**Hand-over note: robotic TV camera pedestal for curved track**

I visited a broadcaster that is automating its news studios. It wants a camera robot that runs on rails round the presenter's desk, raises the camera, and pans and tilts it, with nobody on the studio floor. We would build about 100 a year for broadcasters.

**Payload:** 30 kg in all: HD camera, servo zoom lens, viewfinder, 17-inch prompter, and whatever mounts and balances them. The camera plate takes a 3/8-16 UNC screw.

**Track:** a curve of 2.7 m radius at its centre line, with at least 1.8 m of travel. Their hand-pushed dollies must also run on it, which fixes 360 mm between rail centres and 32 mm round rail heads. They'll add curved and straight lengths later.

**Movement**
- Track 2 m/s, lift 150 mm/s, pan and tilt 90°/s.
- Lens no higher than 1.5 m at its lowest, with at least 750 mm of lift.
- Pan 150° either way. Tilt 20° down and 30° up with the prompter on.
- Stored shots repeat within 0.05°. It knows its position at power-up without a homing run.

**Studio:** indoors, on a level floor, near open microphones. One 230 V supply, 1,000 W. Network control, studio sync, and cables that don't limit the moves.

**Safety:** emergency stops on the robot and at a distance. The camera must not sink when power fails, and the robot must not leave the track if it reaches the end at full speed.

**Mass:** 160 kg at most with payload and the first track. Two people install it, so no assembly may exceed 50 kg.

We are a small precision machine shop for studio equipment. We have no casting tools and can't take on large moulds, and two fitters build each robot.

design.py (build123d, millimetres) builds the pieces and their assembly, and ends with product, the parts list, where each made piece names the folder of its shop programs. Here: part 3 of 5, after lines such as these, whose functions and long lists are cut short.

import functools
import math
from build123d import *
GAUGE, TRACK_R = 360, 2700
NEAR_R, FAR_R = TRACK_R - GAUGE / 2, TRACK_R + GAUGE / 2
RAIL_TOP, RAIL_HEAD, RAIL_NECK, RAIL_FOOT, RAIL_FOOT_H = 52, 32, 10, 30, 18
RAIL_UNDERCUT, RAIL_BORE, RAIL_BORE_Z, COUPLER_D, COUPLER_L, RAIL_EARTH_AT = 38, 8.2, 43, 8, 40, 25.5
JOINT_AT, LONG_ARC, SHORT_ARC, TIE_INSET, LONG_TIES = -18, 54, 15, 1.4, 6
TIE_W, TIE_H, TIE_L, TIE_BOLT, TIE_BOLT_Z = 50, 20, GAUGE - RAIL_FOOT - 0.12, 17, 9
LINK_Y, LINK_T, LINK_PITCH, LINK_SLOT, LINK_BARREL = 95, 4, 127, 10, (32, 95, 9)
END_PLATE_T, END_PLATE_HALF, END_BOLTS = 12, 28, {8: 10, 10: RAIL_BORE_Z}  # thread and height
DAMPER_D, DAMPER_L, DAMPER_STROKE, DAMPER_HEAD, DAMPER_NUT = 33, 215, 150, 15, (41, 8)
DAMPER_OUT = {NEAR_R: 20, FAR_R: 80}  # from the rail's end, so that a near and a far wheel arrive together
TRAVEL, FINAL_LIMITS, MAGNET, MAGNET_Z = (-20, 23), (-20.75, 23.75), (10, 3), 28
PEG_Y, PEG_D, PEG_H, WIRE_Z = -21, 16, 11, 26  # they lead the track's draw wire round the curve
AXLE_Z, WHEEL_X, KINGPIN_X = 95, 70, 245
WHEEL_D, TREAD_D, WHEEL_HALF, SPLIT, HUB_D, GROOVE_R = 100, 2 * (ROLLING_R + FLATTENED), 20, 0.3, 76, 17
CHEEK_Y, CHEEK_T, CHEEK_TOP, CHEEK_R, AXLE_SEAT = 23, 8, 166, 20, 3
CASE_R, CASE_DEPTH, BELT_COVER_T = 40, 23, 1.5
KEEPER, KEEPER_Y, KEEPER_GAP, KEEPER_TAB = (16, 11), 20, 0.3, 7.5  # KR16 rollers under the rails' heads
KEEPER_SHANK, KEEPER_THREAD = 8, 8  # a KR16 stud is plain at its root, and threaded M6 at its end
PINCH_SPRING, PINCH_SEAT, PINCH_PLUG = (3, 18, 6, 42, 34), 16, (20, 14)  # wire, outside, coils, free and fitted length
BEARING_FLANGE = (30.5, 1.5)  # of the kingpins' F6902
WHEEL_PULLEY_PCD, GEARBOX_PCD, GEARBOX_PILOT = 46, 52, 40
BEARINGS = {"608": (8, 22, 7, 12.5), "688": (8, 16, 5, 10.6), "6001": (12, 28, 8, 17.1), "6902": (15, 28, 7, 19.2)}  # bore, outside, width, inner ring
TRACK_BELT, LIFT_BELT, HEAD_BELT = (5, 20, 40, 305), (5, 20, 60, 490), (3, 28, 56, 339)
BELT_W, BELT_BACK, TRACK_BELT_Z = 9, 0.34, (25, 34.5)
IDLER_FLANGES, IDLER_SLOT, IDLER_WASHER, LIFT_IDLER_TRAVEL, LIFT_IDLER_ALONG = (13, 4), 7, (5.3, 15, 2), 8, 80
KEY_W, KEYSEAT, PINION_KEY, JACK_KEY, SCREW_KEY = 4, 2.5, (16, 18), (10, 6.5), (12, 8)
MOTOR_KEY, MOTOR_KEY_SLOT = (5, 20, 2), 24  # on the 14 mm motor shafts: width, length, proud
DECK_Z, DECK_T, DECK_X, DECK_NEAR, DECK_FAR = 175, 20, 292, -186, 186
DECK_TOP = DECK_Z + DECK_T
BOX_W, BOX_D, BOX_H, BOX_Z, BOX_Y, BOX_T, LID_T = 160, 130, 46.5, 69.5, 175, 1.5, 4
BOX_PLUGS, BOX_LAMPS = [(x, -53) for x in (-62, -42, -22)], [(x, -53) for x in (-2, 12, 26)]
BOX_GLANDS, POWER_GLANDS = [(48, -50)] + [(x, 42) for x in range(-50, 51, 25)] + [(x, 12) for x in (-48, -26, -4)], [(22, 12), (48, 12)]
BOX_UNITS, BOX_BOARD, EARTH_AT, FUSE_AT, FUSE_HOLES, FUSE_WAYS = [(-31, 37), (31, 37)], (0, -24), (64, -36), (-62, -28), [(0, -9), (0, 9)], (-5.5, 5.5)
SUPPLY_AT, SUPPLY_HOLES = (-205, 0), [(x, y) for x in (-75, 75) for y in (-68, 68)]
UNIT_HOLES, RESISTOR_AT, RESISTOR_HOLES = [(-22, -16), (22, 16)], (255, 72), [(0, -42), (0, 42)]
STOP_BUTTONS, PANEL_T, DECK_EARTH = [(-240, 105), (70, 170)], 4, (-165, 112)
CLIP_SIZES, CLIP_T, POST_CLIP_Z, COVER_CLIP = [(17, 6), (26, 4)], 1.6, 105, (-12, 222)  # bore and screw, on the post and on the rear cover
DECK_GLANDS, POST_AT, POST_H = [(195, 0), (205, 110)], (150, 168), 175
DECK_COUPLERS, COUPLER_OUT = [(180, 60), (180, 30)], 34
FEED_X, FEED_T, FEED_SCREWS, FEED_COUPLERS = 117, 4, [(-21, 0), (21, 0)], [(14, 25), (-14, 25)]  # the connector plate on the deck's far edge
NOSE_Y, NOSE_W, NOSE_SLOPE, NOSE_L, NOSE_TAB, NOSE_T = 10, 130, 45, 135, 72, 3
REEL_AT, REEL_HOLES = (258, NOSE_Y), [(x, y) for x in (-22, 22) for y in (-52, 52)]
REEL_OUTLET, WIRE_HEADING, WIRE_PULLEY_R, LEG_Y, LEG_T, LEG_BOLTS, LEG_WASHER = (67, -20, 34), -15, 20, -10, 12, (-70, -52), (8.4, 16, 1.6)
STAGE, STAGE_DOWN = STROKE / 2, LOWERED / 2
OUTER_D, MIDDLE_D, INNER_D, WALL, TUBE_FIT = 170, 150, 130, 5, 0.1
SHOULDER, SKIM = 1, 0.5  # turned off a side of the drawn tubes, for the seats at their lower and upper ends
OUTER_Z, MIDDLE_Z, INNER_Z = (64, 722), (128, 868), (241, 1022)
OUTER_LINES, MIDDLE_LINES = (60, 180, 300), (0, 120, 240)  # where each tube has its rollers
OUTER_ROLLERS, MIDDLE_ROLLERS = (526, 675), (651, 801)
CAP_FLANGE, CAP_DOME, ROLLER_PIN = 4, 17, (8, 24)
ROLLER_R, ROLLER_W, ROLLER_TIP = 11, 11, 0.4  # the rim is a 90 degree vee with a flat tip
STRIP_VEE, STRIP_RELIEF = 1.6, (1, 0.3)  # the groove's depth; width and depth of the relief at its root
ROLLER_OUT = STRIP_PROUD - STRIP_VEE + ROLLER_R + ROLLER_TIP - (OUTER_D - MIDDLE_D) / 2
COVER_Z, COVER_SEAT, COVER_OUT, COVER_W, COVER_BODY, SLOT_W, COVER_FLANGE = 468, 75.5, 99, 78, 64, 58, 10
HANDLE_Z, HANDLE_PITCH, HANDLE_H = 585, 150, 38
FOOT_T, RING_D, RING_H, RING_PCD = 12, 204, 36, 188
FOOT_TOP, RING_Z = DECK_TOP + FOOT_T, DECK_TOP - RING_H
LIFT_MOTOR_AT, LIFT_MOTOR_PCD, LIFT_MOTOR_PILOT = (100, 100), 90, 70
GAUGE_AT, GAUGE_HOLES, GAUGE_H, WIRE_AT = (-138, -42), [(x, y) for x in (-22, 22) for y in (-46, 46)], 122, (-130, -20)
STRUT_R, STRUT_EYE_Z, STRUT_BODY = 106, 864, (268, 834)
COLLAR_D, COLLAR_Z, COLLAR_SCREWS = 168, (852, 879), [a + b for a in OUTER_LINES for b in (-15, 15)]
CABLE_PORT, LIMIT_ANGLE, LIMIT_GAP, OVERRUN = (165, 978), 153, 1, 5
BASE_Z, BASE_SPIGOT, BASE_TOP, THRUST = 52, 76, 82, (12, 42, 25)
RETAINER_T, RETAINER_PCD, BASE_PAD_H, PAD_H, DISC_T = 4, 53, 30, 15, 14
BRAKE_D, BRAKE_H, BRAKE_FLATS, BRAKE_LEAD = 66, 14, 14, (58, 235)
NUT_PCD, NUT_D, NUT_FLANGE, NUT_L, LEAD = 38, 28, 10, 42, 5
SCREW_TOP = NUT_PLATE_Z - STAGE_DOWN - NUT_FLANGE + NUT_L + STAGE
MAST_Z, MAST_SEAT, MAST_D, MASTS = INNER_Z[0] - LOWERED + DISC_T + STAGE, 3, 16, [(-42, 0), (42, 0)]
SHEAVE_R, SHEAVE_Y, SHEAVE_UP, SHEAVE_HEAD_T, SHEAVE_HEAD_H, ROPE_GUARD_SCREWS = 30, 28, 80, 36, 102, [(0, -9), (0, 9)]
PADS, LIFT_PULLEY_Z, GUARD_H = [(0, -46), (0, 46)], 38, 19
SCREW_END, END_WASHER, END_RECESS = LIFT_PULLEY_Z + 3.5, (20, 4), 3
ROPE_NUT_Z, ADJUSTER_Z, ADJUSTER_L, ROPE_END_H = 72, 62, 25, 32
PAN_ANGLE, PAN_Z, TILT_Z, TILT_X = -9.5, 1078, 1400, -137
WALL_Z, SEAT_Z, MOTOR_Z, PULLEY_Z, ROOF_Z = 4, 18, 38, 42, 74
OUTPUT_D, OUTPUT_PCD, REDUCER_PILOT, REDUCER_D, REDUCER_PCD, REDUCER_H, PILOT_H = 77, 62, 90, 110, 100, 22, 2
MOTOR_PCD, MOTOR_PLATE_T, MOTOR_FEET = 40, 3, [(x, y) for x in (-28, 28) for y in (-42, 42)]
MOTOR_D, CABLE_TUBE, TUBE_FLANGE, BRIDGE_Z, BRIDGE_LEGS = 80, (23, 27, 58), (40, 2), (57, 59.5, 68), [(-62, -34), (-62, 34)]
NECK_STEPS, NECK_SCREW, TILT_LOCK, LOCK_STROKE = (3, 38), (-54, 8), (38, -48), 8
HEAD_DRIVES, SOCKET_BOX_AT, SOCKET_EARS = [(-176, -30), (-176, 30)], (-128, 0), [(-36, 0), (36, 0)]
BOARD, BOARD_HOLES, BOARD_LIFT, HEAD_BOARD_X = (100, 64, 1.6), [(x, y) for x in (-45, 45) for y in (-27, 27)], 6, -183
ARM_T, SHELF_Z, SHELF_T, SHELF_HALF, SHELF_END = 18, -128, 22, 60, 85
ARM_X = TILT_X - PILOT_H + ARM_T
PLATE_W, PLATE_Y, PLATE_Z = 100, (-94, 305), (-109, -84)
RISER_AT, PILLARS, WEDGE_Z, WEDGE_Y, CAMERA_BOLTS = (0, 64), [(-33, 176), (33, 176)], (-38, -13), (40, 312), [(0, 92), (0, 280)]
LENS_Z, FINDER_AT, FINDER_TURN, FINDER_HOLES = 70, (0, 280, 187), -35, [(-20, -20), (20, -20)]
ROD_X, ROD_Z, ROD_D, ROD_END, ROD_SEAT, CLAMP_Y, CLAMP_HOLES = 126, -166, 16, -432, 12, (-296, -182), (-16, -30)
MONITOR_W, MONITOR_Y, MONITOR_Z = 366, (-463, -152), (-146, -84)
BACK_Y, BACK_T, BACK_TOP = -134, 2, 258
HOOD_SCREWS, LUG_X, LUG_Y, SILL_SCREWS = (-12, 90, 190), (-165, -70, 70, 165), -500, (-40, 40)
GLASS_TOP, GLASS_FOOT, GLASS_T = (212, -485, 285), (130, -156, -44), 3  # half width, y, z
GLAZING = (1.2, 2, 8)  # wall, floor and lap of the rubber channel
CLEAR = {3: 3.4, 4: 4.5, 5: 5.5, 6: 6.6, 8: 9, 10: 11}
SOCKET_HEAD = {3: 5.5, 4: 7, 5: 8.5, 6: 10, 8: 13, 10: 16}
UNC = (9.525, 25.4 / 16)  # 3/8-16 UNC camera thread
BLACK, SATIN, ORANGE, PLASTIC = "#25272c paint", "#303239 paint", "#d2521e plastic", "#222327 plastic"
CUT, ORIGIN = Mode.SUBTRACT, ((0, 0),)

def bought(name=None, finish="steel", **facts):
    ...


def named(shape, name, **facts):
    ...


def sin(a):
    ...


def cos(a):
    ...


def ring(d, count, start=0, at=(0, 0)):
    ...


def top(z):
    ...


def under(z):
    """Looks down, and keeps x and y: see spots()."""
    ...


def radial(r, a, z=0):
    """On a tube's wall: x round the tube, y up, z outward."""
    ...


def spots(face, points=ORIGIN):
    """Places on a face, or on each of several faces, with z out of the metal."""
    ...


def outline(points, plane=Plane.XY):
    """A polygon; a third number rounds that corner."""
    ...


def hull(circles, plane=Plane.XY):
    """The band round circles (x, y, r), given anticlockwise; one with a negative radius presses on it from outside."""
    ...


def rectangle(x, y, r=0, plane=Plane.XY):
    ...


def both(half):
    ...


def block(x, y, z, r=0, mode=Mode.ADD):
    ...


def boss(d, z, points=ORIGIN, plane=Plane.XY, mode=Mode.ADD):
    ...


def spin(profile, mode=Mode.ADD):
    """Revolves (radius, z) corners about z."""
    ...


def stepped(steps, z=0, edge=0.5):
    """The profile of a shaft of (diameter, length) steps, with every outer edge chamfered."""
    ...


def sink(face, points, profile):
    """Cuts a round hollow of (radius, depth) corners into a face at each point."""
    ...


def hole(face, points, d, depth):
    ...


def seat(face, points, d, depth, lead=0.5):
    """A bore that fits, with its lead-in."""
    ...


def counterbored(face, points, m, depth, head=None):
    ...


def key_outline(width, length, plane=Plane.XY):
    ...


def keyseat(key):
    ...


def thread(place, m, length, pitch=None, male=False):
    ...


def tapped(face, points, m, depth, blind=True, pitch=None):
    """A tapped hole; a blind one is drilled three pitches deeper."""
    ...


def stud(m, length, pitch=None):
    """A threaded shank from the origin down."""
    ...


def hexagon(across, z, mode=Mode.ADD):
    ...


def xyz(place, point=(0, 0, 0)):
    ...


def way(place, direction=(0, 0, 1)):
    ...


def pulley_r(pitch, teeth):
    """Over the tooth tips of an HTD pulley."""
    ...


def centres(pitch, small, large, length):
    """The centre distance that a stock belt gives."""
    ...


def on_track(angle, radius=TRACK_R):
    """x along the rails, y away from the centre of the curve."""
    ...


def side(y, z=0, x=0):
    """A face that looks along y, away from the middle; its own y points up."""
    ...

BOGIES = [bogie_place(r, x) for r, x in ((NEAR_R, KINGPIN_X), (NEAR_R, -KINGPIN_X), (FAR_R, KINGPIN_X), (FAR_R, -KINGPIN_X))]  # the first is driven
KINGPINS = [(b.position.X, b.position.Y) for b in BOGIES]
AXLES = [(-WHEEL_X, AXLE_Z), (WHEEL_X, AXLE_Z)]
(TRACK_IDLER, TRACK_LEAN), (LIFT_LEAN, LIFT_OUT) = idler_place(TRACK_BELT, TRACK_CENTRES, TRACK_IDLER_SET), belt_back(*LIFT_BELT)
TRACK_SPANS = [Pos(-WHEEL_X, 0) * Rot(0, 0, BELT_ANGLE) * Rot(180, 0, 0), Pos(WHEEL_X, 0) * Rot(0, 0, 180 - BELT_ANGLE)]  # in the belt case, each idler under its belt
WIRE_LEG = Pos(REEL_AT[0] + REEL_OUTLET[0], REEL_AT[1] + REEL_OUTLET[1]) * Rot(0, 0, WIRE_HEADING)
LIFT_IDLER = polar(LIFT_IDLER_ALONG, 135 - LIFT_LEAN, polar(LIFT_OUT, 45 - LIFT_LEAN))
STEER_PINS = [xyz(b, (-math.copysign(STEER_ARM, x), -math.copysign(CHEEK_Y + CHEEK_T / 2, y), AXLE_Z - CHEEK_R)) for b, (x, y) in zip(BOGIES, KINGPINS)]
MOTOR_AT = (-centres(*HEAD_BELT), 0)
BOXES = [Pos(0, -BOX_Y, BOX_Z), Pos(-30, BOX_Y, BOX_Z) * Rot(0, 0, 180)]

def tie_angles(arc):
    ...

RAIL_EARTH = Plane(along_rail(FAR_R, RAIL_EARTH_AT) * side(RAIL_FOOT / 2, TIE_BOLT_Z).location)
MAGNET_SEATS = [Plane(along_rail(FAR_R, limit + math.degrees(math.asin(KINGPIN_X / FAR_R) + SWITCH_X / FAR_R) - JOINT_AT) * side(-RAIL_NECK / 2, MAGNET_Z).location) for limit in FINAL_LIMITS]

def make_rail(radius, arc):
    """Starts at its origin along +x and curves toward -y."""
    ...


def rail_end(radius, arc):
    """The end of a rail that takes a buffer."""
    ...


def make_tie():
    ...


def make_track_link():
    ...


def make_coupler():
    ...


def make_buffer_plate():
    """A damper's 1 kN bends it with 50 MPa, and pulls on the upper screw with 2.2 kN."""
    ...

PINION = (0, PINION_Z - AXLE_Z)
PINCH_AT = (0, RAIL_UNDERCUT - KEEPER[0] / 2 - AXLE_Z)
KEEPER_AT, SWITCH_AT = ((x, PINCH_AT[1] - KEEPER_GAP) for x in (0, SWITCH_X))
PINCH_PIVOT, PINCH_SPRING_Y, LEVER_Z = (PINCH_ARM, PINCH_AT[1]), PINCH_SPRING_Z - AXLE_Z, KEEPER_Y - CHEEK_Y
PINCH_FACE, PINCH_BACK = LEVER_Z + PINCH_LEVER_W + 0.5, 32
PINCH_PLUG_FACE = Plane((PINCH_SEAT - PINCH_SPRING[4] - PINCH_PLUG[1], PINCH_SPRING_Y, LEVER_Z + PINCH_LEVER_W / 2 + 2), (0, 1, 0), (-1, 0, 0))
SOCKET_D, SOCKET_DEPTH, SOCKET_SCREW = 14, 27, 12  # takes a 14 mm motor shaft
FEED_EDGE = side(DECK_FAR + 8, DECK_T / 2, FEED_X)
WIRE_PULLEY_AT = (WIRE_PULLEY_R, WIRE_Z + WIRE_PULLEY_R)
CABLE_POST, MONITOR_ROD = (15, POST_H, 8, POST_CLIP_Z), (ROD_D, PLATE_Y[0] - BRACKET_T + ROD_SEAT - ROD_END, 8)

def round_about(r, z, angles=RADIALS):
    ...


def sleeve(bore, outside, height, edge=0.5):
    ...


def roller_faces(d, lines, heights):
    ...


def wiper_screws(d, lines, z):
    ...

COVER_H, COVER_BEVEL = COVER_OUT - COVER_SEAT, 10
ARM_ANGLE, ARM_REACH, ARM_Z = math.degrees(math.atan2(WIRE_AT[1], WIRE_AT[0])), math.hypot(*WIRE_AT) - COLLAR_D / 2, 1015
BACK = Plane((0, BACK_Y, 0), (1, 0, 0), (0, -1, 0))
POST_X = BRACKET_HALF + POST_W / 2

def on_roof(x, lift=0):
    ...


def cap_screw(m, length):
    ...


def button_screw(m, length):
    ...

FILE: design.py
@bought("cam follower KR16, 16 x 11, stud M6, with hexagon socket")
def make_cam_follower(ring_only):
    """Its stud stands out along -z."""
    d, width = KEEPER
    with BuildPart() as follower:
        if ring_only:
            spin([(6.35, 0.6), (d / 2 - 0.3, 0.6), (d / 2, 0.9), (d / 2, width + 0.3), (d / 2 - 0.3, width + 0.6), (6.35, width + 0.6), (6.35, width - 1.05), (5.05, width - 1.05), (5.05, 2.05), (6.35, 2.05)])
        else:
            boss(6, (-KEEPER_SHANK - KEEPER_THREAD, 0))
            thread(Pos(0, 0, -KEEPER_SHANK), 6, KEEPER_THREAD, male=True)
            spin(stepped([(12.6, 2), (10, width - 3), (12.6, 2)], 0, 0.2))
            hexagon(4, (width - 2, width + 1), CUT)
    follower.part.facts = {"grams": 8 if ring_only else 11}
    return follower.part


@bought("screw plug DIN 908 M20 x 1.5", "zinc steel", grams=42)
def make_screw_plug():
    with BuildPart() as plug:
        stud(*PINCH_PLUG, 1.5)
        boss(25, (0, 4))
        hexagon(10, (-3.5, 4), CUT)
    return plug.part


@bought(f"MAGNET {MAGNET[0]}x{MAGNET[1]}", "nickel")
def make_magnet():
    with BuildPart() as magnet:
        spin(stepped([MAGNET], 0, 0.2))
    return magnet.part


DAMPER = f"hydraulic shock absorber M{DAMPER_D} x 1.5, {DAMPER_STROKE} stroke, 150 J, with return spring"


@bought(DAMPER, "blackened steel", grams=850)
def make_damper_body():
    with BuildPart() as body:
        stud(DAMPER_D, DAMPER_L, 1.5)
        boss(10.1, (-20, 0), mode=CUT)
        boss(20.1, (-DAMPER_STROKE - 35, -20), mode=CUT)
    return body.part


@bought(DAMPER, "chrome", grams=200)
def make_damper_rod():
    with BuildPart() as rod:
        spin(stepped([(20, 10), (10, DAMPER_STROKE + 20), (40, DAMPER_HEAD)], -30))
    return rod.part


@bought()
def make_key(length):
    with BuildPart() as key:
        extrude(key_outline(KEY_W, length), KEY_W)
    return named(key.part, f"parallel key DIN 6885 A {KEY_W} x {KEY_W} x {length}", grams=round(key.part.volume * 0.0079, 1))


@bought("DIN1587 M12", "chrome")
def make_dome_nut():
    with BuildPart() as nut:
        hexagon(18, (0, 9.6))
        spin([(0, 9.6), (8.5, 9.6), (8.5, 24, 8), (0, 24)])
        boss(12, (0, 14.4), mode=CUT)
    return nut.part


@bought()
def make_dowel(d, length, hardened=False):
    with BuildPart() as pin:
        spin(stepped([(d, length)], 0, 0.1 * d))
    if hardened:
        return named(pin.part, f"hardened steel dowel pin ISO 8734 A {d} m6 x {length}", grams=round(pin.part.volume * 0.0079, 1))
    return named(pin.part, f"ISO2338 {d}x{length}")


@bought("STANDOFF M3x8")
def make_standoff():
    with BuildPart() as standoff:
        spin([(1.5, 0), (2.1, 0), (2.1, 8), (1.5, 8)])
    return standoff.part


@bought()
def make_pillar(m, length):
    with BuildPart() as pillar:
        hexagon(SOCKET_HEAD[m] - 0.5, (0, length))
        stud(m, 2 * m)
        tapped(top(length), ORIGIN, m, min(2.6 * m, length - 1), blind=False)
    return named(pillar.part, f"hexagon pillar M{m} x {length}, male-female", grams=round(pillar.part.volume * 0.0079, 1))


@bought()
def make_hex_spacer(m, length):
    with BuildPart() as spacer:
        hexagon(SOCKET_HEAD[m] - 0.5, (0, length))
        tapped([under(0), top(length)], ORIGIN, m, 2.4 * m, blind=False)
    return named(spacer.part, f"hexagon pillar M{m} x {length}, female at both ends", grams=round(spacer.part.volume * 0.0079, 1))


@bought(finish="aluminium")
def make_tube_spacer(m, length):
    with BuildPart() as spacer:
        spin([(m / 2 + 0.15, 0), (m, 0), (m, length), (m / 2 + 0.15, length)])
    return named(spacer.part, f"aluminium spacer for M{m}, {length} long", grams=round(spacer.part.volume * 0.0027, 1))


@bought()
def make_bearing(size, outer):
    bore, outside, width, inner = BEARINGS[size]
    with BuildPart() as race:
        spin(sleeve(inner + 0.2, outside, width, 0.3) if outer else sleeve(bore, inner, width, 0.3))
    return named(race.part, f"BEARING {size}")


@bought()
def make_kingpin_bearing(outer):
    bore, outside, width, inner = BEARINGS["6902"]
    with BuildPart() as race:
        spin(sleeve(inner + 0.2, outside, width, 0.3) if outer else sleeve(bore, inner, width, 0.3))
        if outer:
            spin(sleeve(outside - 2, *BEARING_FLANGE, 0.2))
    return named(race.part, "flanged ball bearing F6902-2RS, 15 x 28 x 7", grams=12 if outer else 5)


@bought("vee-rim track roller 8 x 22 x 11, thick outer ring, two rows, 2.9 kN static")
def make_guide_roller(outer):
    bore, rim, half = ROLLER_PIN[0] / 2, ROLLER_R - STRIP_VEE - 0.1, ROLLER_W / 2
    flank = [(6.1, half - 0.5), (rim, half - 0.5), (rim, ROLLER_R + ROLLER_TIP - rim), (ROLLER_R, ROLLER_TIP)]
    with BuildPart() as race:
        if outer:
            spin([(r, -z) for r, z in flank] + flank[::-1])
        else:
            spin([(r, z - half) for r, z in sleeve(2 * bore, 12, ROLLER_W, 0.3)])
    race.part.facts = {"grams": 15 if outer else 5}
    return race.part


@bought("double-row angular contact screw bearing ZKLN1242-2RS", grams=100)
def make_thrust_bearing(outer):
    with BuildPart() as race:
        spin(sleeve(25.2, THRUST[1], THRUST[2], 0.3) if outer else sleeve(THRUST[0], 25, THRUST[2], 0.3))
    return race.part


@bought(finish="black rubber", material="rubber NR")
def make_buffer(d, high):
    with BuildPart() as pad:
        spin([(0, 0), (d / 2, 0), (d / 2, high, 2), (0, high)])
        stud(6, 8)
    return named(pad.part, f"rubber buffer {d} x {high} with M6 stud", grams=round(pad.part.volume * 0.002))


@bought(finish=PLASTIC)
def make_knob(d, m, length):
    with BuildPart() as knob:
        spin([(0, 0), (0.3 * d, 0), (0.3 * d, 0.25 * d), (d / 2, 0.3 * d), (d / 2, 0.55 * d, 0.08 * d), (0.25 * d, 0.55 * d), (0.25 * d, 0.5 * d), (0, 0.5 * d)])
        boss(0.12 * d, (0.2 * d, d), ring(1.04 * d, 12), mode=CUT)
        stud(m, length)
    return named(knob.part, f"knurled knob {d} with stud M{m} x {length}", grams=round(knob.part.volume * 0.003))


@bought(f"indexing plunger M12 x 1.5, hardened pin 6 x {LOCK_STROKE}, with rest position", "blackened steel")
def make_plunger(pin):
    """Let in, it holds the cradle level while the payload is changed."""
    with BuildPart() as plunger:
        if pin:
            spin(stepped([(6, ARM_T - 2.5), (9, 6), (6, 10 + LOCK_STROKE), (14, 6), (22, 9)], 0.5 - ARM_T))
        else:
            stud(12, ARM_T, 1.5)
            hexagon(14, (0, 6))
            boss(12, (6, 14))
            boss(6.04, (-ARM_T, 14), mode=CUT)
            boss(9.1, (-2 - LOCK_STROKE, 4), mode=CUT)
    plunger.part.facts = {"grams": 15 if pin else 22}
    return plunger.part


@bought("hook-and-loop cable tie", PLASTIC, material="fabric", grams=1)
def make_cable_tie():
    with BuildPart() as tie:
        spin([(r, z - 6) for r, z in sleeve(15, 19, 12)])
    return tie.part


@bought(finish=PLASTIC)
def make_gland(m):
    with BuildPart() as gland:
        boss(m, (-8, 0))
        hexagon(m + 3, (0, 3.5))
        spin([(0, 3.5), (0.47 * m, 3.5), (0.47 * m, 5.5), (0.66 * m, 5.5), (0.66 * m, 0.75 * m + 8), (0.47 * m, 0.75 * m + 13), (0, 0.75 * m + 13)])
        boss(m - 5, (-8, 30), mode=CUT)
    return named(gland.part, f"GLAND M{m}")


@bought("blanking plug M12 x 1.5", PLASTIC, grams=2)
def make_blanking_plug():
    with BuildPart() as plug:
        stud(12, 6, 1.5)
        hexagon(15, (0, 3))
    return plug.part


@bought(finish="nickel")
def make_cable_coupler(kind, m, pitch, wall, inner):
    """Screwed into a wall, with a keyed cable plug on each side."""
    with BuildPart() as coupler:
        stud(m, wall, pitch)
        hexagon(m + 3, (0, 4))
        spin(stepped([(m + 2, COUPLER_OUT - 14), (m - 4, 10)], 4))
        spin(stepped([(m - 6, 5), (m - 3, inner - 5)], -wall - inner))
    return named(coupler.part, f"{kind} coupler M{m} x {pitch}, with its two cable plugs", grams=round(coupler.part.volume * 0.004))


def clip_eye(bore):
    return bore / 2 + 11, bore / 2 + CLIP_T + 0.1


@bought(finish=BLACK)
def make_cable_clip(bore, m):
    """The screw goes in at the origin, and draws the lining tight on the cables, which run along y."""
    with BuildPart() as clip:
        block((-m - 2, clip_eye(bore)[0]), both(7.5), (0, CLIP_T))
        boss(bore + 2 * CLIP_T, both(7.5), [clip_eye(bore)], Plane.XZ)
        boss(bore, both(7.5), [clip_eye(bore)], Plane.XZ, CUT)
        hole(top(CLIP_T), ORIGIN, CLEAR[m], CLIP_T)
    return named(clip.part, f"rubber-lined cable clip DIN 3016, {bore} x 15", grams=round(0.6 * bore))


# ---------------------------------------------------------------- bought: drives

def toothed(pitch, teeth, z):
    r = pulley_r(pitch, teeth)
    boss(2 * r, z)
    boss(0.62 * pitch, z, ring(2 * r - 0.24 * pitch, teeth), mode=CUT)


def keyway(bore, z):
    block((0, bore / 2 + 1.8), both(KEY_W / 2 + 0.015), z, mode=CUT)

@bought(finish="aluminium")
def make_pulley(pitch, teeth, width, bore, screw_z, keyed=False):
    """Small pulleys have flanges; the set screw comes in from +x, between the teeth, onto the key or the shaft's flat."""
    r = pulley_r(pitch, teeth)
    with BuildPart() as pulley:
        toothed(pitch, teeth, (0, width))
        if teeth < 30:
            boss(2 * r + 5, (0, 1))
            boss(2 * r + 5, (width - 1, width))
        boss(bore, (0, width), mode=CUT)
        if keyed:
            keyway(bore, (0, width))
        hole(radial(r + 3, 0, screw_z), ORIGIN, 4, r + 3 - bore / 2 + 1)
        thread(radial(bore / 2 + 7, 0, screw_z).location, 4, 7)
    return named(pulley.part, f"HTD {pitch}M pulley, {teeth} teeth, bore {bore}" + " with keyway" * keyed, grams=round(pulley.part.volume * 0.0027))


@bought("HTD 5M pulley, 60 teeth, bore 12 with keyway and recess", "aluminium", grams=235)
def make_lift_pulley():
    height = BASE_TOP - THRUST[2] - LIFT_PULLEY_Z
    with BuildPart() as pulley:
        toothed(LIFT_BELT[0], LIFT_BELT[2], (0, 13))
        boss(22, (13, height))
        boss(THRUST[0], (0, height), mode=CUT)
        keyway(THRUST[0], (0, height))
        hole(under(0), ORIGIN, END_WASHER[0] + 0.5, END_RECESS)
    return pulley.part


@bought("HTD 5M pulley, 40 teeth, 24 wide, with bolt holes", "aluminium", grams=150)
def make_wheel_pulley():
    with BuildPart() as pulley:
        toothed(TRACK_BELT[0], TRACK_BELT[2], (0, 24))
        hole(top(24), ORIGIN, 20, 24)
        seat(under(0), ORIGIN, 34.04, 3.5)
        counterbored(top(24), ring(WHEEL_PULLEY_PCD, 4), 4, 24, 8)
    return pulley.part


@bought(finish="black rubber", material="rubber CR")
def make_belt(pitch, small, large, length, span=None, idler=None):
    """From the large pulley at the origin to the small one along +x; the teeth lie in the grooves and are not drawn."""
    span, back = span or centres(pitch, small, large, length), BELT_BACK * pitch
    with BuildPart() as belt:
        for out, mode in ((back, Mode.ADD), (0, CUT)):
            pressed = [(*idler, out - back - BEARINGS["608"][1] / 2)] if idler else []
            extrude(hull([(0, 0, pulley_r(pitch, large) + out), (span, 0, pulley_r(pitch, small) + out), *pressed]), BELT_W / 2, both=True, mode=mode)
    return named(belt.part, f"toothed belt HTD {length}-{pitch}M-{BELT_W}", grams=round(length * pitch / 130))


@bought(finish="steel")
def make_motor_shaft(d, out, name):
    """Stands out along -z, with its key or its flat toward +x."""
    with BuildPart() as shaft:
        spin(stepped([(d, out + 10), (d + 6, 8)], -out))
        if d == SOCKET_D:
            width, length, proud = MOTOR_KEY
            extrude(key_outline(width, length, radial(d / 2 + proud, 0, 3 - out + length / 2)), -width)
        else:
            block((d / 2 - 1, d), both(d), (-out, -5), mode=CUT)
    return named(shaft.part, name, grams=round(shaft.part.volume * 0.0079))


def shaft_room(d, pilot):
    boss(d + 0.1, (-pilot, 10), mode=CUT)
    boss(d + 6.1, (9.95, 18.05), mode=CUT)


TRACK_MOTOR = "brushless servo gear motor 48 V 400 W with encoder, 48 V fail-safe brake 1.3 N m and 4:1 planetary gearbox"
LIFT_MOTOR = "brushless servo motor 48 V 400 W with encoder and 48 V fail-safe brake"
HEAD_MOTOR = "flat brushless servo motor 48 V 220 W, 0.7 N m, with multiturn absolute encoder"
REDUCER = "strain wave reducer size 25, 100:1, hollow shaft, with crossed-roller bearing and seals"
BALL_SCREW = "ball screw 16 x 5 with flanged nut, ends machined"
STRUT = "gas strut 10/22, 300 N, 450 stroke"


@bought(TRACK_MOTOR, BLACK, grams=2900)
def make_track_motor():
    with BuildPart() as motor:
        boss(GEARBOX_PILOT, (-3, 0))
        boss(60, (0, 47))
        block(both(30), both(30), (47, 160), 7)
        boss(54, (160, 218))
        block(both(12), (-42, -30), (120, 150), 3)
        shaft_room(SOCKET_D, 3)
        tapped(under(0), ring(GEARBOX_PCD, 4, 45), 4, 10, blind=False)
    return motor.part


@bought(LIFT_MOTOR, BLACK, grams=3000)
def make_lift_motor():
    with BuildPart() as motor:
        boss(LIFT_MOTOR_PILOT, (-3, 0))
        block(both(40), both(40), (0, 160), 8)
        boss(15, (10, 160), ring(LIFT_MOTOR_PCD, 4, 45), mode=CUT)
        boss(22, (10, 160), ring(LIFT_MOTOR_PCD + 16, 4, 45), mode=CUT)
        spin([(0, 160), (31, 160), (31, 170, 3), (0, 170)])
        block((40, 58), both(22), (118, 156), 3)
        boss(14, (92, 118), [(49, -10), (49, 10)])
        shaft_room(SOCKET_D, 3)
        hole(top(10), ring(LIFT_MOTOR_PCD, 4, 45), CLEAR[6], 10)
    return motor.part


@bought(HEAD_MOTOR, BLACK, grams=650)
def make_head_motor():
    with BuildPart() as motor:
        boss(19.8, (-2, 0))
        spin(stepped([(MOTOR_D, 26)], 0, 1))
        shaft_room(8, 2)
        tapped(under(0), ring(MOTOR_PCD, 4, 45), 4, 7, blind=False)
    return motor.part


@bought(REDUCER, grams=1100)
def make_reducer_housing():
    with BuildPart() as housing:
        spin([(OUTPUT_D / 2 + 0.1, WALL_Z), (REDUCER_PILOT / 2 - 0.5, WALL_Z), (REDUCER_PILOT / 2, WALL_Z + 0.5), (REDUCER_PILOT / 2, SEAT_Z), (REDUCER_D / 2, SEAT_Z),
              (REDUCER_D / 2, SEAT_Z + REDUCER_H), (19.05, SEAT_Z + REDUCER_H), (19.05, 30.05), (41.05, 30.05), (41.05, 19.95), (OUTPUT_D / 2 + 0.1, 19.95)])
        hole(top(SEAT_Z + REDUCER_H), ring(REDUCER_PCD, 8), CLEAR[4], REDUCER_H)
    return housing.part


@bought(REDUCER, grams=700)
def make_reducer_output():
    with BuildPart() as output:
        spin([(15, 0), (OUTPUT_D / 2 - 0.5, 0), (OUTPUT_D / 2, 0.5), (OUTPUT_D / 2, 20), (41, 20), (41, 30), (22.05, 30), (22.05, 21.95), (19.05, 21.95), (19.05, 3.95), (15, 3.95)])
        tapped(under(0), ring(OUTPUT_PCD, 8), 5, 12, blind=False)
    return output.part


@bought(REDUCER, grams=300)
def make_reducer_input():
    with BuildPart() as shaft:
        spin([(14.5, 4), (19, 4), (19, 22), (22, 22), (22, 30), (19, 30), (19, PULLEY_Z + 13), (14.5, PULLEY_Z + 13)])
        block((18, 20), both(10), (PULLEY_Z, PULLEY_Z + 13), mode=CUT)
    return shaft.part


@bought(BALL_SCREW, grams=750)
def make_ball_screw():
    with BuildPart() as screw:
        spin(stepped([(THRUST[0], BASE_TOP - SCREW_END), (16, SCREW_TOP - BASE_TOP)]))
        keyseat(SCREW_KEY)
        for hand in (-1, 1):  # the flats that the brake's hub slides on
            block(sorted((hand * BRAKE_FLATS / 2, hand * 9)), both(8), (BASE_TOP - SCREW_END, BASE_TOP + RETAINER_T + BRAKE_H + 1 - SCREW_END), mode=CUT)
        tapped(under(0), ORIGIN, 5, 14, blind=False)
        tapped(top(SCREW_TOP - SCREW_END), ORIGIN, 8, 18, blind=False)
    return screw.part


@bought("spring-applied fail-safe brake 66 x 14, 1.5 N m, 48 V 10 W, hub with flats")
def make_screw_brake(rotor):
    with BuildPart() as brake:
        if rotor:
            spin([(0, 0.5), (12, 0.5), (12, 5), (20, 5), (20, 9), (12, 9), (12, BRAKE_H - 0.5), (0, BRAKE_H - 0.5)])
            with BuildSketch():
                Circle(8.05)
                Rectangle(BRAKE_FLATS + 0.06, 20, mode=Mode.INTERSECT)
            extrude(amount=BRAKE_H, mode=CUT)
        else:
            spin([(12.1, 0), (BRAKE_D / 2, 0), (BRAKE_D / 2, BRAKE_H), (12.1, BRAKE_H), (12.1, 9.05), (20.05, 9.05), (20.05, 4.95), (12.1, 4.95)])
            counterbored(top(BRAKE_H), ring(RETAINER_PCD, 4), 4, BRAKE_H)
    brake.part.facts = {"grams": 35 if rotor else 260}
    return brake.part


@bought(BALL_SCREW, grams=190)
def make_ball_nut():
    with BuildPart() as nut:
        spin([(8.05, -NUT_FLANGE), (24, -NUT_FLANGE), (24, 0), (NUT_D / 2, 0), (NUT_D / 2, NUT_L - NUT_FLANGE), (8.05, NUT_L - NUT_FLANGE)])
        tapped(top(0), ring(NUT_PCD, 4, 45), 5, NUT_FLANGE, blind=False)
    return nut.part


@bought()
def make_sheave(wheel, r=SHEAVE_R, rope=2.5):
    root = r - rope / 2 - 0.05
    with BuildPart() as sheave:
        if wheel:
            spin([(9.05, 6), (r + 3, 6), (r + 3, 7.5), (root, 9), (root, 11), (r + 3, 12.5), (r + 3, 14), (9.05, 14), (9.05, 12.05), (11.05, 12.05), (11.05, 7.95), (9.05, 7.95)])
        else:
            spin([(4.05, 0), (9, 0), (9, 8), (11, 8), (11, 12), (9, 12), (9, 15), (4.05, 15)])
    return named(sheave.part, f"rope sheave {2 * r} for {rope} mm wire rope, with ball bearing", grams=round(r * r / 15) if wheel else 25)


@bought("swaged stud M6 x 13 for 2.5 mm wire rope", "stainless steel", grams=10)
def make_rope_end():
    with BuildPart() as end:
        stud(6, 13)
        hexagon(8, (0, 6))
        boss(5.5, (6, ROPE_END_H))
    return end.part


@bought(f"hollow adjusting screw M6 x {ADJUSTER_L} for 2.5 mm wire rope", "stainless steel", grams=6)
def make_rope_adjuster():
    """The rope runs through it, and its swaged nipple seats in the head: 5 mm either way shares the load between the two ropes. It is set with the lift pulley off."""
    with BuildPart() as adjuster:
        stud(6, ADJUSTER_L)
        hexagon(8, (0, 5))
        boss(3, (-ADJUSTER_L, 5), mode=CUT)
    return adjuster.part


@bought(STRUT, BLACK, grams=620)
def make_strut_body():
    low, high = (z - STRUT_EYE_Z for z in STRUT_BODY)
    with BuildPart() as body:
        spin(stepped([(22, high - low - 24), (26, 24), (11, 20)], low, 1.5))
        boss(22, both(5), plane=Plane.XZ)
        boss(6.1, both(5), plane=Plane.XZ, mode=CUT)
        boss(10.1, (low, high - 6), mode=CUT)
    return body.part


@bought(STRUT, "chrome", grams=340)
def make_strut_rod():
    with BuildPart() as rod:
        stud(8, FOOT_T - 1)
        hexagon(17, (0, 9))
        boss(10, (9, STRUT_BODY[0] - FOOT_TOP + STAGE - STAGE_DOWN + 70))
    return rod.part


@bought("polyamide bow handle, M6 inserts at 150", PLASTIC, grams=110)
def make_handle():
    foot = HANDLE_PITCH / 2
    with BuildPart() as handle:
        extrude(outline([(-foot - 18, 0), (foot + 18, 0), (foot - 14, HANDLE_H, 45), (14 - foot, HANDLE_H, 45)], Plane.YZ), 11, both=True)
        extrude(outline([(20 - foot, 0), (foot - 20, 0), (foot - 26, HANDLE_H - 12, 18), (26 - foot, HANDLE_H - 12, 18)], Plane.YZ), 11, both=True, mode=CUT)
        fillet([e for e in handle.edges() if abs(abs(e.center().X) - 11) < 0.01 and e.center().Z > 1], 4)
        tapped(under(0), [(0, v) for v in both(foot)], 6, 10, blind=False)
    return handle.part


# ---------------------------------------------------------------- bought: electrics

@bought(finish=SATIN)
def make_module(name, grams):
    with BuildPart() as module:
        block(both(28), both(22), (0, 18), 2)
        block(both(22), (-20, -10), (18, 27))
        block(both(16), (10, 19), (18, 24))
        tapped(under(0), UNIT_HOLES, 3, 8, blind=False)
    return named(module.part, name, grams=grams)


@bought("mains filter 250 V 10 A with fuse and terminals", "zinc steel", grams=420)
def make_mains_filter():
    with BuildPart() as unit:
        block(both(BOARD[0] / 2), both(BOARD[1] / 2), (0, BOARD[2]))
        block(both(38), (-16, 30), (BOARD[2], 26), 2)
        hole(top(BOARD[2]), BOARD_HOLES, 3.2, BOARD[2])
    return unit.part


@bought("power supply 100-240 V to 48 V 1000 W, conduction cooled, with current limit and thermal cut-out", "aluminium", grams=1700)
def make_supply():
    with BuildPart() as supply:
        block(both(85), both(76), (-3, 0), 4)
        block(both(85), both(60), (-42, -3), 2)
        hole(top(0), SUPPLY_HOLES, CLEAR[5], 3)
    return supply.part


@bought("braking resistor 4.7 ohm 100 W with thermal cut-out", "aluminium", grams=160)
def make_resistor():
    with BuildPart() as resistor:
        block(both(15), both(49), (-3, 0), 3)
        block(both(15), both(34), (-22, -3))
        hole(top(0), RESISTOR_HOLES, CLEAR[5], 3)
    return resistor.part


@bought(finish=PLASTIC)
def make_fuse_holder(*amps):
    with BuildPart() as holder:
        block(both(11), both(15), (0, 12), 2)
        for x in FUSE_WAYS:
            block((x - 2.5, x + 2.5), both(9.5), (12, 20))
        tapped(under(0), FUSE_HOLES, 3, 8, blind=False)
    return named(holder.part, "two-way blade fuse holder with fuses 58 V, {} A and {} A".format(*amps), grams=24)


@bought(finish="zinc steel")
def make_lug(name="earth ring lug M4 with serrated lock washer"):
    with BuildPart() as lug:
        extrude(hull([(0, 0, 4.5), (0, -13, 2.5)]), 1.6)
        block(both(2), (-14, -8), (1.6, 4), 0.5)
        hole(top(1.6), ORIGIN, 4.3, 1.6)
    return named(lug.part, name, grams=1.2)


@bought(finish="nickel")
def make_plug(m, insert):
    with BuildPart() as plug:
        stud(m, 10, 1)
        extrude(outline(ring((m + 3) / cos(30), 6, 30)), 3)
        spin(stepped([(m, 4), (m + 3, 14), (m + 1, 18), (m - 4, 8)], 3))
    return named(plug.part, f"M{m} panel socket with its keyed cable plug, {insert}", grams=6 * m - 32)


@bought()
def make_lamp(colour):
    with BuildPart() as lamp:
        stud(8, 12, 0.75)
        spin([(0, 0), (5, 0), (5, 2), (3, 2), (3, 6, 2.8), (0, 6)])
    return named(lamp.part, f"{colour} LED panel lamp 8 mm, 48 V", finish=f"{colour} plastic", grams=4)


@bought("emergency stop button 22 mm, two opening contacts", "red plastic", grams=60)
def make_stop_button():
    with BuildPart() as button:
        stud(22, 18, 1.5)
        boss(18, (-40, -18))
        spin([(0, 0), (15, 0), (15, 9), (10, 9), (10, 16), (20, 16), (20, 27, 8), (0, 27)])
    return button.part


@bought(finish="nickel", grams=20)
def make_limit_switch(kind="inductive limit switch M8, factor 1, 4 mm"):
    with BuildPart() as switch:
        stud(8, (OUTER_D - MIDDLE_D) / 2 - SHOULDER - LIMIT_GAP, 1)
        hexagon(13, (0, 4))
        boss(8, (4, 24))
    return named(switch.part, f"{kind}, 10-60 V, with lock nut")


@bought(finish="nickel", grams=15)
def make_socket(kind, m):
    with BuildPart() as socket:
        stud(m, 12, 1)
        spin(stepped([(m + 5, 3), (m - 1, 8)]))
        hole(top(11), ORIGIN, m - 4, 9)
    return named(socket.part, f"{kind} panel socket M{m} x 1")


@bought(finish="nickel")
def make_panel_nut(m, pitch, across, high):
    with BuildPart() as nut:
        hexagon(across, (0, high))
        tapped(top(high), ORIGIN, m, high, blind=False, pitch=pitch)
    return named(nut.part, f"panel nut M{m} x {pitch}", grams=round(nut.part.volume * 0.0085, 1))


@bought("absolute draw-wire encoder 2 m, CAN, 10-30 V", BLACK, grams=700)
def make_lift_encoder():
    """It pays out 560 with the column down, and 1,430 with it up."""
    with BuildPart() as encoder:
        block(both(32), both(53), (0, 4), 4)
        block(both(36), both(38), (4, GAUGE_H - 42), 4)
        block(both(34), both(36), (GAUGE_H - 42, GAUGE_H - 40), 4)
        block(both(36), both(38), (GAUGE_H - 40, GAUGE_H), 4)
        boss(9, (GAUGE_H, GAUGE_H + 10), [(WIRE_AT[0] - GAUGE_AT[0], WIRE_AT[1] - GAUGE_AT[1])])
        boss(12, (38, 54), [(0, 40)], Plane.XZ)
        hole(top(4), GAUGE_HOLES, CLEAR[5], 4)
    return encoder.part


@bought("absolute draw-wire encoder 10 m, CAN, 10-30 V, with 90 degree deflection pulley", BLACK, grams=1500)
def make_track_encoder():
    with BuildPart() as encoder:
        block(both(32), both(59), (0, 4), 4)
        extrude(outline([(-32, 4), (32, 4), (46, 40), (46, 104, 40), (-46, 104, 40), (-46, 40)], Plane.XZ.offset(-4)), 48)
        boss(58, (-44, -4), [(0, 58)], Plane.XZ)
        boss(40, (44, 47), [(0, 58)], Plane.XZ)
        boss(16, (80, 108), [(0, 26)])
        block((40, REEL_OUTLET[0] + 5), (REEL_OUTLET[1] - 6, REEL_OUTLET[1] + 6), (REEL_OUTLET[2], REEL_OUTLET[2] + 26), 3)
        hole(top(4), REEL_HOLES, CLEAR[5], 4)
    return encoder.part


# ---------------------------------------------------------------- bought: payload

@bought("camera wedge plate, V-mount", BLACK, grams=900)
def make_wedge_plate():
    low, high = WEDGE_Z
    with BuildPart() as plate:
        block(both(44), WEDGE_Y, WEDGE_Z, 6)
        block(both(44), (120, 250), (high - 3, high), mode=CUT)
        block((44, 52), (168, 192), (low + 10, high - 2), 2)
        boss(14, (44, 50), [(58, low + 12)], Plane.YZ)
        tapped(under(low), [RISER_AT], UNC[0], 19, blind=False, pitch=UNC[1])
        tapped(under(low), PILLARS, 6, 14, blind=False)
        counterbored(under(low), CAMERA_BOLTS, 6, high - low, 10)
    return plate.part


FINDER = Pos(*FINDER_AT) * Rot(0, 0, FINDER_TURN)
MOUNT = Plane((0, 4, LENS_Z), (1, 0, 0), (0, -1, 0))


@bought("portable HD studio camera, B4 lens mount", BLACK, grams=4300)
def make_camera():
    sole, roof = WEDGE_Z[1], FINDER_AT[2]
    flank = [(30, sole + 8), (50, sole), (108, sole), (120, 14, 20), (150, 38, 30), (192, 18, 20), (215, -2), (255, sole), (300, sole), (300, -4), (371, -3, 4), (372, 42, 5), (354, 76, 5),
             (396, 122, 6), (387, 167, 5), (322, 167), (322, roof, 3), (222, roof, 10), (140, 174, 30), (30, 172)]
    with BuildPart() as camera:
        extrude(outline(flank, Plane.YZ), 56, both=True)
        block(both(60), (4, 32), (0, 176), 8)
        for hand in (-1, 1):
            cheek = Plane.YZ.offset(56 * hand)
            extrude(outline([(40, 72, 5), (345, 72, 5), (345, 160, 8), (40, 160, 8)], cheek), 6 * hand)
            extrude(outline([(40, 2, 4), (106, 2, 4), (118, 46, 4), (118, 64, 4), (40, 64, 4)], cheek), 9 * hand)
            extrude(outline([(300, 0, 4), (368, 0, 4), (368, 40, 6), (345, 54, 10), (305, 30, 14)], cheek), 14 * hand)
        boss(26, (70, 76), [(337, 22)], Plane.YZ)
        boss(18, (2, 118), [(58, 20)])
        extrude(outline([(140, 92, 6), (262, 92, 6), (262, 156, 6), (140, 156, 6)], Plane.YZ.offset(62)), 2)
        extrude(outline([(366, 100), (388, 124), (381, 160), (366, 160)], Plane.YZ.offset(56)), 3)
        boss(7, (65, 69), [(y, z) for y in (58, 74, 90) for z in (16, 32)], Plane.YZ)
        for z in range(96, 132, 6):
            block((60, 63), (54, 78), (z, z + 3), mode=CUT)
        block((62, 65), (150, 250), (104, 150), mode=CUT)
        extrude(outline([(28, 170), (72, 170), (66, 226, 6), (186, 226, 8), (196, 176), (238, 176), (228, 250, 14), (16, 244, 4), (16, 226), (34, 222)], Plane.YZ), 15, both=True)
        boss(30, both(32), [(44, 200)], Plane.YZ)
        boss(7, (-136, -60), [(0, 199)], Plane.XZ)
        boss(34, (-4, 10), [(34, 150)], Plane.XZ)
        boss(20, (-26, 0), [(30, 352), (-24, 352)])
        tapped(MOUNT, ORIGIN, 50, 8, blind=False, pitch=1)  # the B4 bayonet's ring
        tapped(under(sole), CAMERA_BOLTS, 6, 12, blind=False)
        tapped(Plane(FINDER), FINDER_HOLES, 5, 10, blind=False)
    return camera.part


@bought("HD zoom lens 17x, B4 mount, with zoom and focus servos", BLACK, grams=1700)
def make_lens():
    with BuildPart() as lens:
        spin(stepped([(64, 14), (76, 20), (70, 8), (80, 30), (74, 10), (84, 40), (78, 30), (94, 36)], 0, 1))
        sink(top(188), ORIGIN, [(42, 0), (38, 8)])
        stud(50, 7, 1)
        extrude(rectangle((-88, -30), (-40, 36), 14, top(18)), 74)
        boss(6, (36, 58), [(0, 57)], Plane.YZ)
    return lens.part


@bought("7 inch LCD viewfinder with hood and arms", BLACK, grams=1700)
def make_viewfinder():
    with BuildPart() as finder:
        block(both(32), (-30, 30), (0, 6), 6)
        extrude(outline([(-6, 6), (58, 6), (64, 50, 16), (28, 104, 8), (-2, 74, 8)], Plane.YZ), 52, both=True)
        extrude(outline([(-2, 116, 8), (12, 226, 10), (44, 232, 5), (62, 226), (44, 100, 8)], Plane.YZ), 88, both=True)
        extrude(outline([(50, 226), (92, 224), (174, 208), (158, 122, 20), (130, 92, 20), (52, 82), (36, 110)], Plane.YZ), 84, both=True)
        extrude(outline([(66, 220), (92, 219), (180, 202), (180, 96), (130, 98), (56, 88)], Plane.YZ), 80, both=True, mode=CUT)
        extrude(outline([(84, 226), (92, 228), (178, 211), (175, 194), (88, 211)], Plane.YZ), 87, both=True)
        extrude(outline([(84, 218), (92, 219), (180, 202), (180, 190), (84, 190)], Plane.YZ), 80, both=True, mode=CUT)
        extrude(outline([(-4, 134), (7, 214), (12, 214), (2, 134)], Plane.YZ), 72, both=True)
        boss(34, both(96), [(50, 32)], Plane.YZ)
        for hand in (-1, 1):
            extrude(hull([(50, 32, 16), (68, 170, 22)], Plane.YZ.offset(88 * hand)), 8 * hand)
            extrude(hull([(54, 64, 6), (63, 134, 8)], Plane.YZ.offset(94 * hand)), 2 * hand, mode=CUT)
            extrude(outline([(163, 190), (152, 126, 16), (128, 100), (131, 95), (157, 123, 18), (169, 190)], Plane.YZ.offset(83 * hand)), 3 * hand)
            boss(46, sorted((96 * hand, 106 * hand)), [(50, 32), (68, 170)], Plane.YZ)
            boss(18, sorted((106 * hand, 109 * hand)), [(50, 32), (68, 170)], Plane.YZ)
        hole(top(6), FINDER_HOLES, CLEAR[5], 6)
    return finder.part


CLAMPS = [Pos(hand * ROD_X, y, ROD_Z) * Rot(0, 0, 90 - 90 * hand) for hand in (1, -1) for y in CLAMP_Y]
CLAMP_SCREWS = [xyz(clamp, (x - 2, 0, 0))[:2] for clamp in CLAMPS for x in CLAMP_HOLES]


@bought("17 inch LED prompter monitor", SATIN, grams=4600)
def make_monitor():
    half, (front, rear), (low, high) = MONITOR_W / 2, MONITOR_Y, MONITOR_Z
    keys = [(y, z) for y in (-355, -341, -327) for z in (-103, -128)] + [(y, -115) for y in (-307, -293, -279, -265)] + [(-279, -103), (-279, -127)]
    with BuildPart() as monitor:
        block(both(half), MONITOR_Y, MONITOR_Z, 7)
        chamfer(monitor.edges().group_by(Axis.Z)[-1], 2)
        block(both(half - 14), (front + 20, rear - 20), (high - 2, high), mode=CUT)
        block((-34, 20), (front, front + 1.5), (-128, -104), mode=CUT)
        boss(8, (half, half + 1.5), keys, Plane.YZ)
        tapped(under(low), CLAMP_SCREWS, 4, 10, blind=False)
    return monitor.part


GLASS, GLASS_L = Plane((0, *GLASS_FOOT[1:]), (1, 0, 0), (0, sin(45), cos(45))), math.dist(GLASS_TOP[1:], GLASS_FOOT[1:])


@bought(finish="black rubber", material="rubber EPDM")
def make_glazing(half):
    wall, floor, lap = GLAZING
    with BuildPart() as channel:
        block(both(half), (-floor, lap), both(GLASS_T / 2 + wall))
        block(both(half), (0, lap), both(GLASS_T / 2), mode=CUT)
    return named(channel.part, f"rubber U-channel for 3 mm glass, {2 * half} long", grams=round(channel.part.volume * 0.0012))


@bought("beam-splitter glass 70/30, 3 mm", "clear", material="glass", grams=1190)
def make_glass():
    with BuildPart() as glass:
        extrude(outline([(-GLASS_FOOT[0], 0), (-GLASS_TOP[0], -GLASS_L), (GLASS_TOP[0], -GLASS_L), (GLASS_FOOT[0], 0)]), GLASS_T / 2, both=True)
    return glass.part


# ---------------------------------------------------------------- the assembly's book-keeping

PIECES, PLACES, BODIES, COPIES = {}, {}, {"track": []}, {}


def copies(name, shape, places, body):
    """Places a piece; body is one name, or one for each place."""
    places = places if isinstance(places, list) else [places]
    facts = {k: v for k, v in shape.facts.items() if v is not None}
    if "bought" not in facts:
        facts["folder"] = name.lower().replace(" ", "_")
    elif shape.threads:
        facts["threads"] = shape.threads
    PIECES[name] = facts
    for place, owner in zip(places, body if isinstance(body, list) else [body] * len(places)):
        names = COPIES.setdefault(name, [])
        names.append(f"{name}-{len(names) + 1}")
        PLACES[names[-1]] = place
        BODIES.setdefault(owner, []).append(names[-1])
    return [place * shape for place in places]


def within(frames, places):
    frames, places = (v if isinstance(v, list) else [v] for v in (frames, places))
    return [frame * place for frame in frames for place in places]


def each(names, count):
    return [name for name in names for _ in range(count)]


def share(name, k=0, parts=1):
    """The k-th of so many equal shares of a piece's copies."""
    size = len(COPIES[name]) // parts
    return COPIES[name][k * size:(k + 1) * size]


def put(what, toward=(0, 0, 1), travel=40, frame=None, **words):
    """Steps that bring copies in from a direction, which is given in each copy's own frame unless a frame is named."""
    ways = {}
    for name in COPIES.get(what, [what]) if isinstance(what, str) else what:
        ways.setdefault(tuple(way(frame or PLACES[name], toward)), []).append(name)
    return [{"put": names, "from": list(direction), "travel": travel, **words} for direction, names in ways.items()]


def along(names, *moves):
    """A step whose way in has corners; the moves lead from the place outward."""
    return [{"put": names, "path": [list(move) for move in moves]}]


def first(*names):
    return [{"put": [n if n in PLACES or n[0] == "@" else f"{n}-1" for n in names]}]


def wrapped(name):
    """An endless belt is slipped over its pulleys while the idler or motor is slack; "wound" is the nearest word"""
    return [{"put": [name], "in_place": "wound"}]


def group(name, *steps):
    return [{"group": name, "steps": [step for some in steps for step in some]}]


def bring(name, frame, toward=(0, 0, 1), travel=60):
    return [{"put": [f"@{name}"], "from": way(frame, toward), "travel": travel}]


WORLD, FLIP, DOWN = Location(), Rot(180, 0, 0), (0, 0, -1)
SECTIONS = [(JOINT_AT, LONG_ARC), (JOINT_AT - SHORT_ARC, SHORT_ARC)]
TIES = [on_track(start + a) for start, arc in SECTIONS for a in tie_angles(arc)]
RAIL_ENDS = [on_track(start, r) * rail_end(r, arc).location for start, arc in SECTIONS for r in DAMPER_OUT]
DAMPERS = [end * Pos(0, AXLE_Z, -out) * FLIP for end, out in zip(RAIL_ENDS, 2 * list(DAMPER_OUT.values()))]
DAMPER_BODIES = [f"buffer rod {k + 1}" for k in range(4)]
PEGS, ANCHOR = within(TIES[1:LONG_TIES - 1], Pos(0, PEG_Y, TIE_H)), TIES[LONG_TIES - 1] * Pos(0, PEG_Y, TIE_H) * Rot(0, 0, -90)
LINK_ENDS = [[xyz(on_track(JOINT_AT + a, TRACK_R + y)) for a in both(TIE_INSET)] for y in both(LINK_Y)]
TIE_SEATS = [side(-GAUGE / 2 - RAIL_FOOT / 2 - 0.1, TIE_BOLT_Z), side(GAUGE / 2 + RAIL_FOOT / 2, TIE_BOLT_Z)]

WHEELS = within(BOGIES, [side(-1, z, x).location * Pos(0, 0, -1) for x, z in AXLES])  # z toward the centre of the curve
HALVES = within(WHEELS, [WORLD, FLIP])
DRIVE_WHEELS = ["wheel 1", "wheel 2"]
HALF_BODIES = each(DRIVE_WHEELS, 2) + [f"wheel {k + 1} {half}" for k in range(2, 8) for half in ("front", "back")]
SPACED = [1, *range(3, 16)]  # the halves that carry no pulley
BOGIE_BODIES, LINK_BODIES = [f"bogie {k + 1}" for k in range(4)], ["steering link 1", "steering link 2"]
OUTER_CHEEKS, INNER_CHEEKS = ([b * side(math.copysign(CHEEK_Y, hand * y), AXLE_Z).location for b, (_, y) in zip(BOGIES, KINGPINS)] for hand in (1, -1))
CASE, MOTOR_CHEEK = OUTER_CHEEKS[0], INNER_CHEEKS[0]
KEEPERS = [MOTOR_CHEEK * Pos(*PINCH_AT, LEVER_Z) * FLIP] + within(INNER_CHEEKS[1:], Pos(*KEEPER_AT, LEVER_Z) * FLIP)  # the first is the pinch roller
KEEPER_BODIES = ["pinch roller"] + [f"keeper {k + 1}" for k in range(3)]
PIVOT, SPRING = MOTOR_CHEEK * Pos(*PINCH_PIVOT, PINCH_FACE) * FLIP, MOTOR_CHEEK * PINCH_PLUG_FACE.location * Pos(0, 0, -PINCH_PLUG[1]) * FLIP
TRACK_SWITCH = INNER_CHEEKS[2] * Pos(*SWITCH_AT, CHEEK_T)
STEERING = [Plane(Vector(a) - (0, 0, 5), Vector(b) - Vector(a), (0, 0, 1)).location for a, b in zip(STEER_PINS[:2], STEER_PINS[2:])]
TRACK_IDLERS = [xyz(span, TRACK_IDLER)[:2] for span in TRACK_SPANS]
IDLER_PINS = within(CASE, spots(under(CASE_DEPTH), TRACK_IDLERS)) + [Pos(*LIFT_IDLER, BASE_Z) * FLIP]
IDLERS = [pin * Pos(0, 0, IDLER_FLANGES[k > 0]) for k, pin in enumerate(IDLER_PINS)]
IDLER_CLAMPS = within(CASE, spots(top(CASE_DEPTH + CHEEK_T), TRACK_IDLERS)) + [Pos(*LIFT_IDLER, OUTER_Z[0])]
TRACK_MOTOR_PLACE = MOTOR_CHEEK * Pos(*PINION, CHEEK_T)
PINION_SHAFT_PLACE = TRACK_MOTOR_PLACE * Pos(0, 0, -82) * Rot(0, 0, -90)
WHEEL_BEARINGS = within(HALVES, [Pos(0, 0, WHEEL_HALF - 8 * k) for k in (2, 1)])
KINGPIN_PLACES = within(BOGIES, Pos(0, 0, DECK_Z))
KINGPIN_BEARINGS = within(KINGPIN_PLACES, [WORLD, Pos(0, 0, DECK_T) * FLIP])

LIDS = within(BOXES, Pos(0, 0, BOX_H))
GLANDS = [{name: spot for name, spot in zip(names, BOX_GLANDS + POWER_GLANDS) if name} for names in (
    ("track encoder", "lower limit", "upper limit", "network", "sync", "motor brake", "signals", "screw brake", "resistor", "feeder", "track motor"),
    (None, "track limit", None, "stop 1", "mains", "signals", "stop 2", None, "earth", "feeder", "supply"))]  # one cable to a gland
PLUGS = within(LIDS, spots(top(LID_T), BOX_PLUGS))
FEED_PLATE = Pos(0, 0, DECK_Z) * FEED_EDGE.location
FEEDS, COLUMN_COUPLER = within(FEED_PLATE, spots(top(FEED_T), FEED_COUPLERS)), radial(INNER_D / 2, *CABLE_PORT).location
UNITS, FUSES = (within(BOXES, spots(top(BOX_T), at)) for at in (BOX_UNITS, [FUSE_AT]))
BONDS = [on_track(SECTIONS[0][0], FAR_R) * RAIL_EARTH.location * Rot(0, 0, -90), *spots(under(DECK_Z), [DECK_EARTH])]
WIRE_PULLEY = WIRE_LEG * Plane((WIRE_PULLEY_AT[0], LEG_Y, WIRE_PULLEY_AT[1]), (-1, 0, 0), (0, 1, 0)).location
REEL = Pos(*REEL_AT, DECK_TOP + NOSE_T)

OUTER_CAPS = spots(roller_faces(OUTER_D, OUTER_LINES, OUTER_ROLLERS))

MIDDLE_CAPS = spots(roller_faces(MIDDLE_D, MIDDLE_LINES, MIDDLE_ROLLERS))
CAP_BODIES = each(["dolly", "middle stage"], 6)
ROLLERS = within(OUTER_CAPS + MIDDLE_CAPS, Pos(0, 0, ROLLER_OUT) * Rot(0, 90, 0))
WIPER_SCREWS = spots(wiper_screws(OUTER_D, OUTER_LINES, OUTER_Z[1]) + wiper_screws(MIDDLE_D, MIDDLE_LINES, MIDDLE_Z[1]))
ROLLER_BODIES = [f"roller {k + 1}" for k in range(12)]
COVERS = spots(round_about(COVER_SEAT, COVER_Z, (0, 240, 120)))
CLIPS = [Pos(*POST_AT, DECK_TOP) * radial(CABLE_POST[0] / 2, 0, POST_CLIP_Z).location, COVERS[2] * Pos(*COVER_CLIP, COVER_H)]
JACK, SCREW = Pos(*LIFT_MOTOR_AT, LIFT_PULLEY_Z), Pos(0, 0, SCREW_END)
END_WASHER_PLACE = Pos(0, 0, LIFT_PULLEY_Z + END_RECESS) * FLIP
MAST_PLACE = Pos(0, 0, MAST_Z + STAGE_DOWN)
SHEAVES = within(MAST_PLACE, [side(y, SHEAVE_UP).location for y in both(SHEAVE_HEAD_T / 2)])
WIRE_ARM = radial(COLLAR_D / 2, ARM_ANGLE, ARM_Z).location

HEAD = Rot(0, 0, PAN_ANGLE)
CRADLE = HEAD * Pos(0, 0, TILT_Z)
PAN, TILT = HEAD * Pos(0, 0, PAN_Z), CRADLE * Plane((TILT_X, 0, 0), (0, 0, 1), (-1, 0, 0)).location
JOINTS = [PAN, TILT]
MOTORS = within(JOINTS, Pos(*MOTOR_AT, MOTOR_Z))
SOCKET_BOX = PAN * Pos(*SOCKET_BOX_AT, WALL_Z)
BOARDS = [BOXES[0] * Pos(*BOX_BOARD, 8), TILT * Pos(HEAD_BOARD_X, 0, SEAT_Z + BOARD_LIFT) * Rot(0, 0, 90)]
ARM = CRADLE * Plane.YZ.offset(ARM_X).location
BRACKET = CRADLE * side(PLATE_Y[0]).location
POSTS = within(CRADLE, [Plane((x, BACK_Y, 0), (0, 1, 0), (1, 0, 0)).location for x in both(POST_X)])
HOOD_BACK, GLASS_PLACE = CRADLE * BACK.location, CRADLE * GLASS.location
LUGS = within(CRADLE, spots([on_roof(x) for x in LUG_X]))

if __name__ == "__main__":
    assembly = Compound(children=[
        *copies("Near rail", make_rail(NEAR_R, LONG_ARC), on_track(SECTIONS[0][0], NEAR_R), "track"),  # Near rail
        *copies("Far rail", make_rail(FAR_R, LONG_ARC), on_track(SECTIONS[0][0], FAR_R), "track"),  # Far rail
        *copies("Short near rail", make_rail(NEAR_R, SHORT_ARC), on_track(SECTIONS[1][0], NEAR_R), "track"),  # Short near rail
        *copies("Short far rail", make_rail(FAR_R, SHORT_ARC), on_track(SECTIONS[1][0], FAR_R), "track"),  # Short far rail
        *copies("Tie", make_tie(), TIES, "track"),  # Tie
        *copies("Tie screw", button_screw(6, 45), within(TIES, spots(TIE_SEATS, [(x, 0) for x in both(TIE_BOLT)])), "track"),  # Tie screw
        *copies("Rail coupler", make_coupler(), [on_track(JOINT_AT, r) * Plane.YZ.location * Pos(0, RAIL_BORE_Z) for r in (NEAR_R, FAR_R)], "track"),  # Rail coupler
        *copies("Track link", make_track_link(), [Pos(*a[:2], TIE_H) * Rot(0, 0, -JOINT_AT) for a, _ in LINK_ENDS], "track"),  # Track link
        *copies("Link screw", button_screw(8, 20), spots(top(TIE_H + LINK_T), [p[:2] for ends in LINK_ENDS for p in ends]), "track"),  # Link screw
        *copies("Buffer plate", make_buffer_plate(), RAIL_ENDS, "track"),  # Buffer plate
        *copies("Buffer plate screw", cap_screw(8, 30), within(RAIL_ENDS, Pos(0, END_BOLTS[8], END_PLATE_T)), "track"),  # Buffer plate screw
        *copies("Buffer plate bolt", cap_screw(10, 30), within(RAIL_ENDS, Pos(0, END_BOLTS[10], END_PLATE_T)), "track"),  # Buffer plate bolt
        *copies("End buffer", make_damper_body(), DAMPERS, "track"),  # End buffer
        *copies("Buffer rod", make_damper_rod(), DAMPERS, DAMPER_BODIES),  # Buffer rod
        *copies("Buffer nut", make_panel_nut(DAMPER_D, 1.5, *DAMPER_NUT), within(RAIL_ENDS, [Pos(0, AXLE_Z) * FLIP, Pos(0, AXLE_Z, END_PLATE_T)]), "track"),  # Buffer nut
        *copies("Limit magnet", make_magnet(), within(on_track(JOINT_AT, FAR_R), spots([face.offset(-MAGNET[1]) for face in MAGNET_SEATS])), "track"),  # Limit magnet
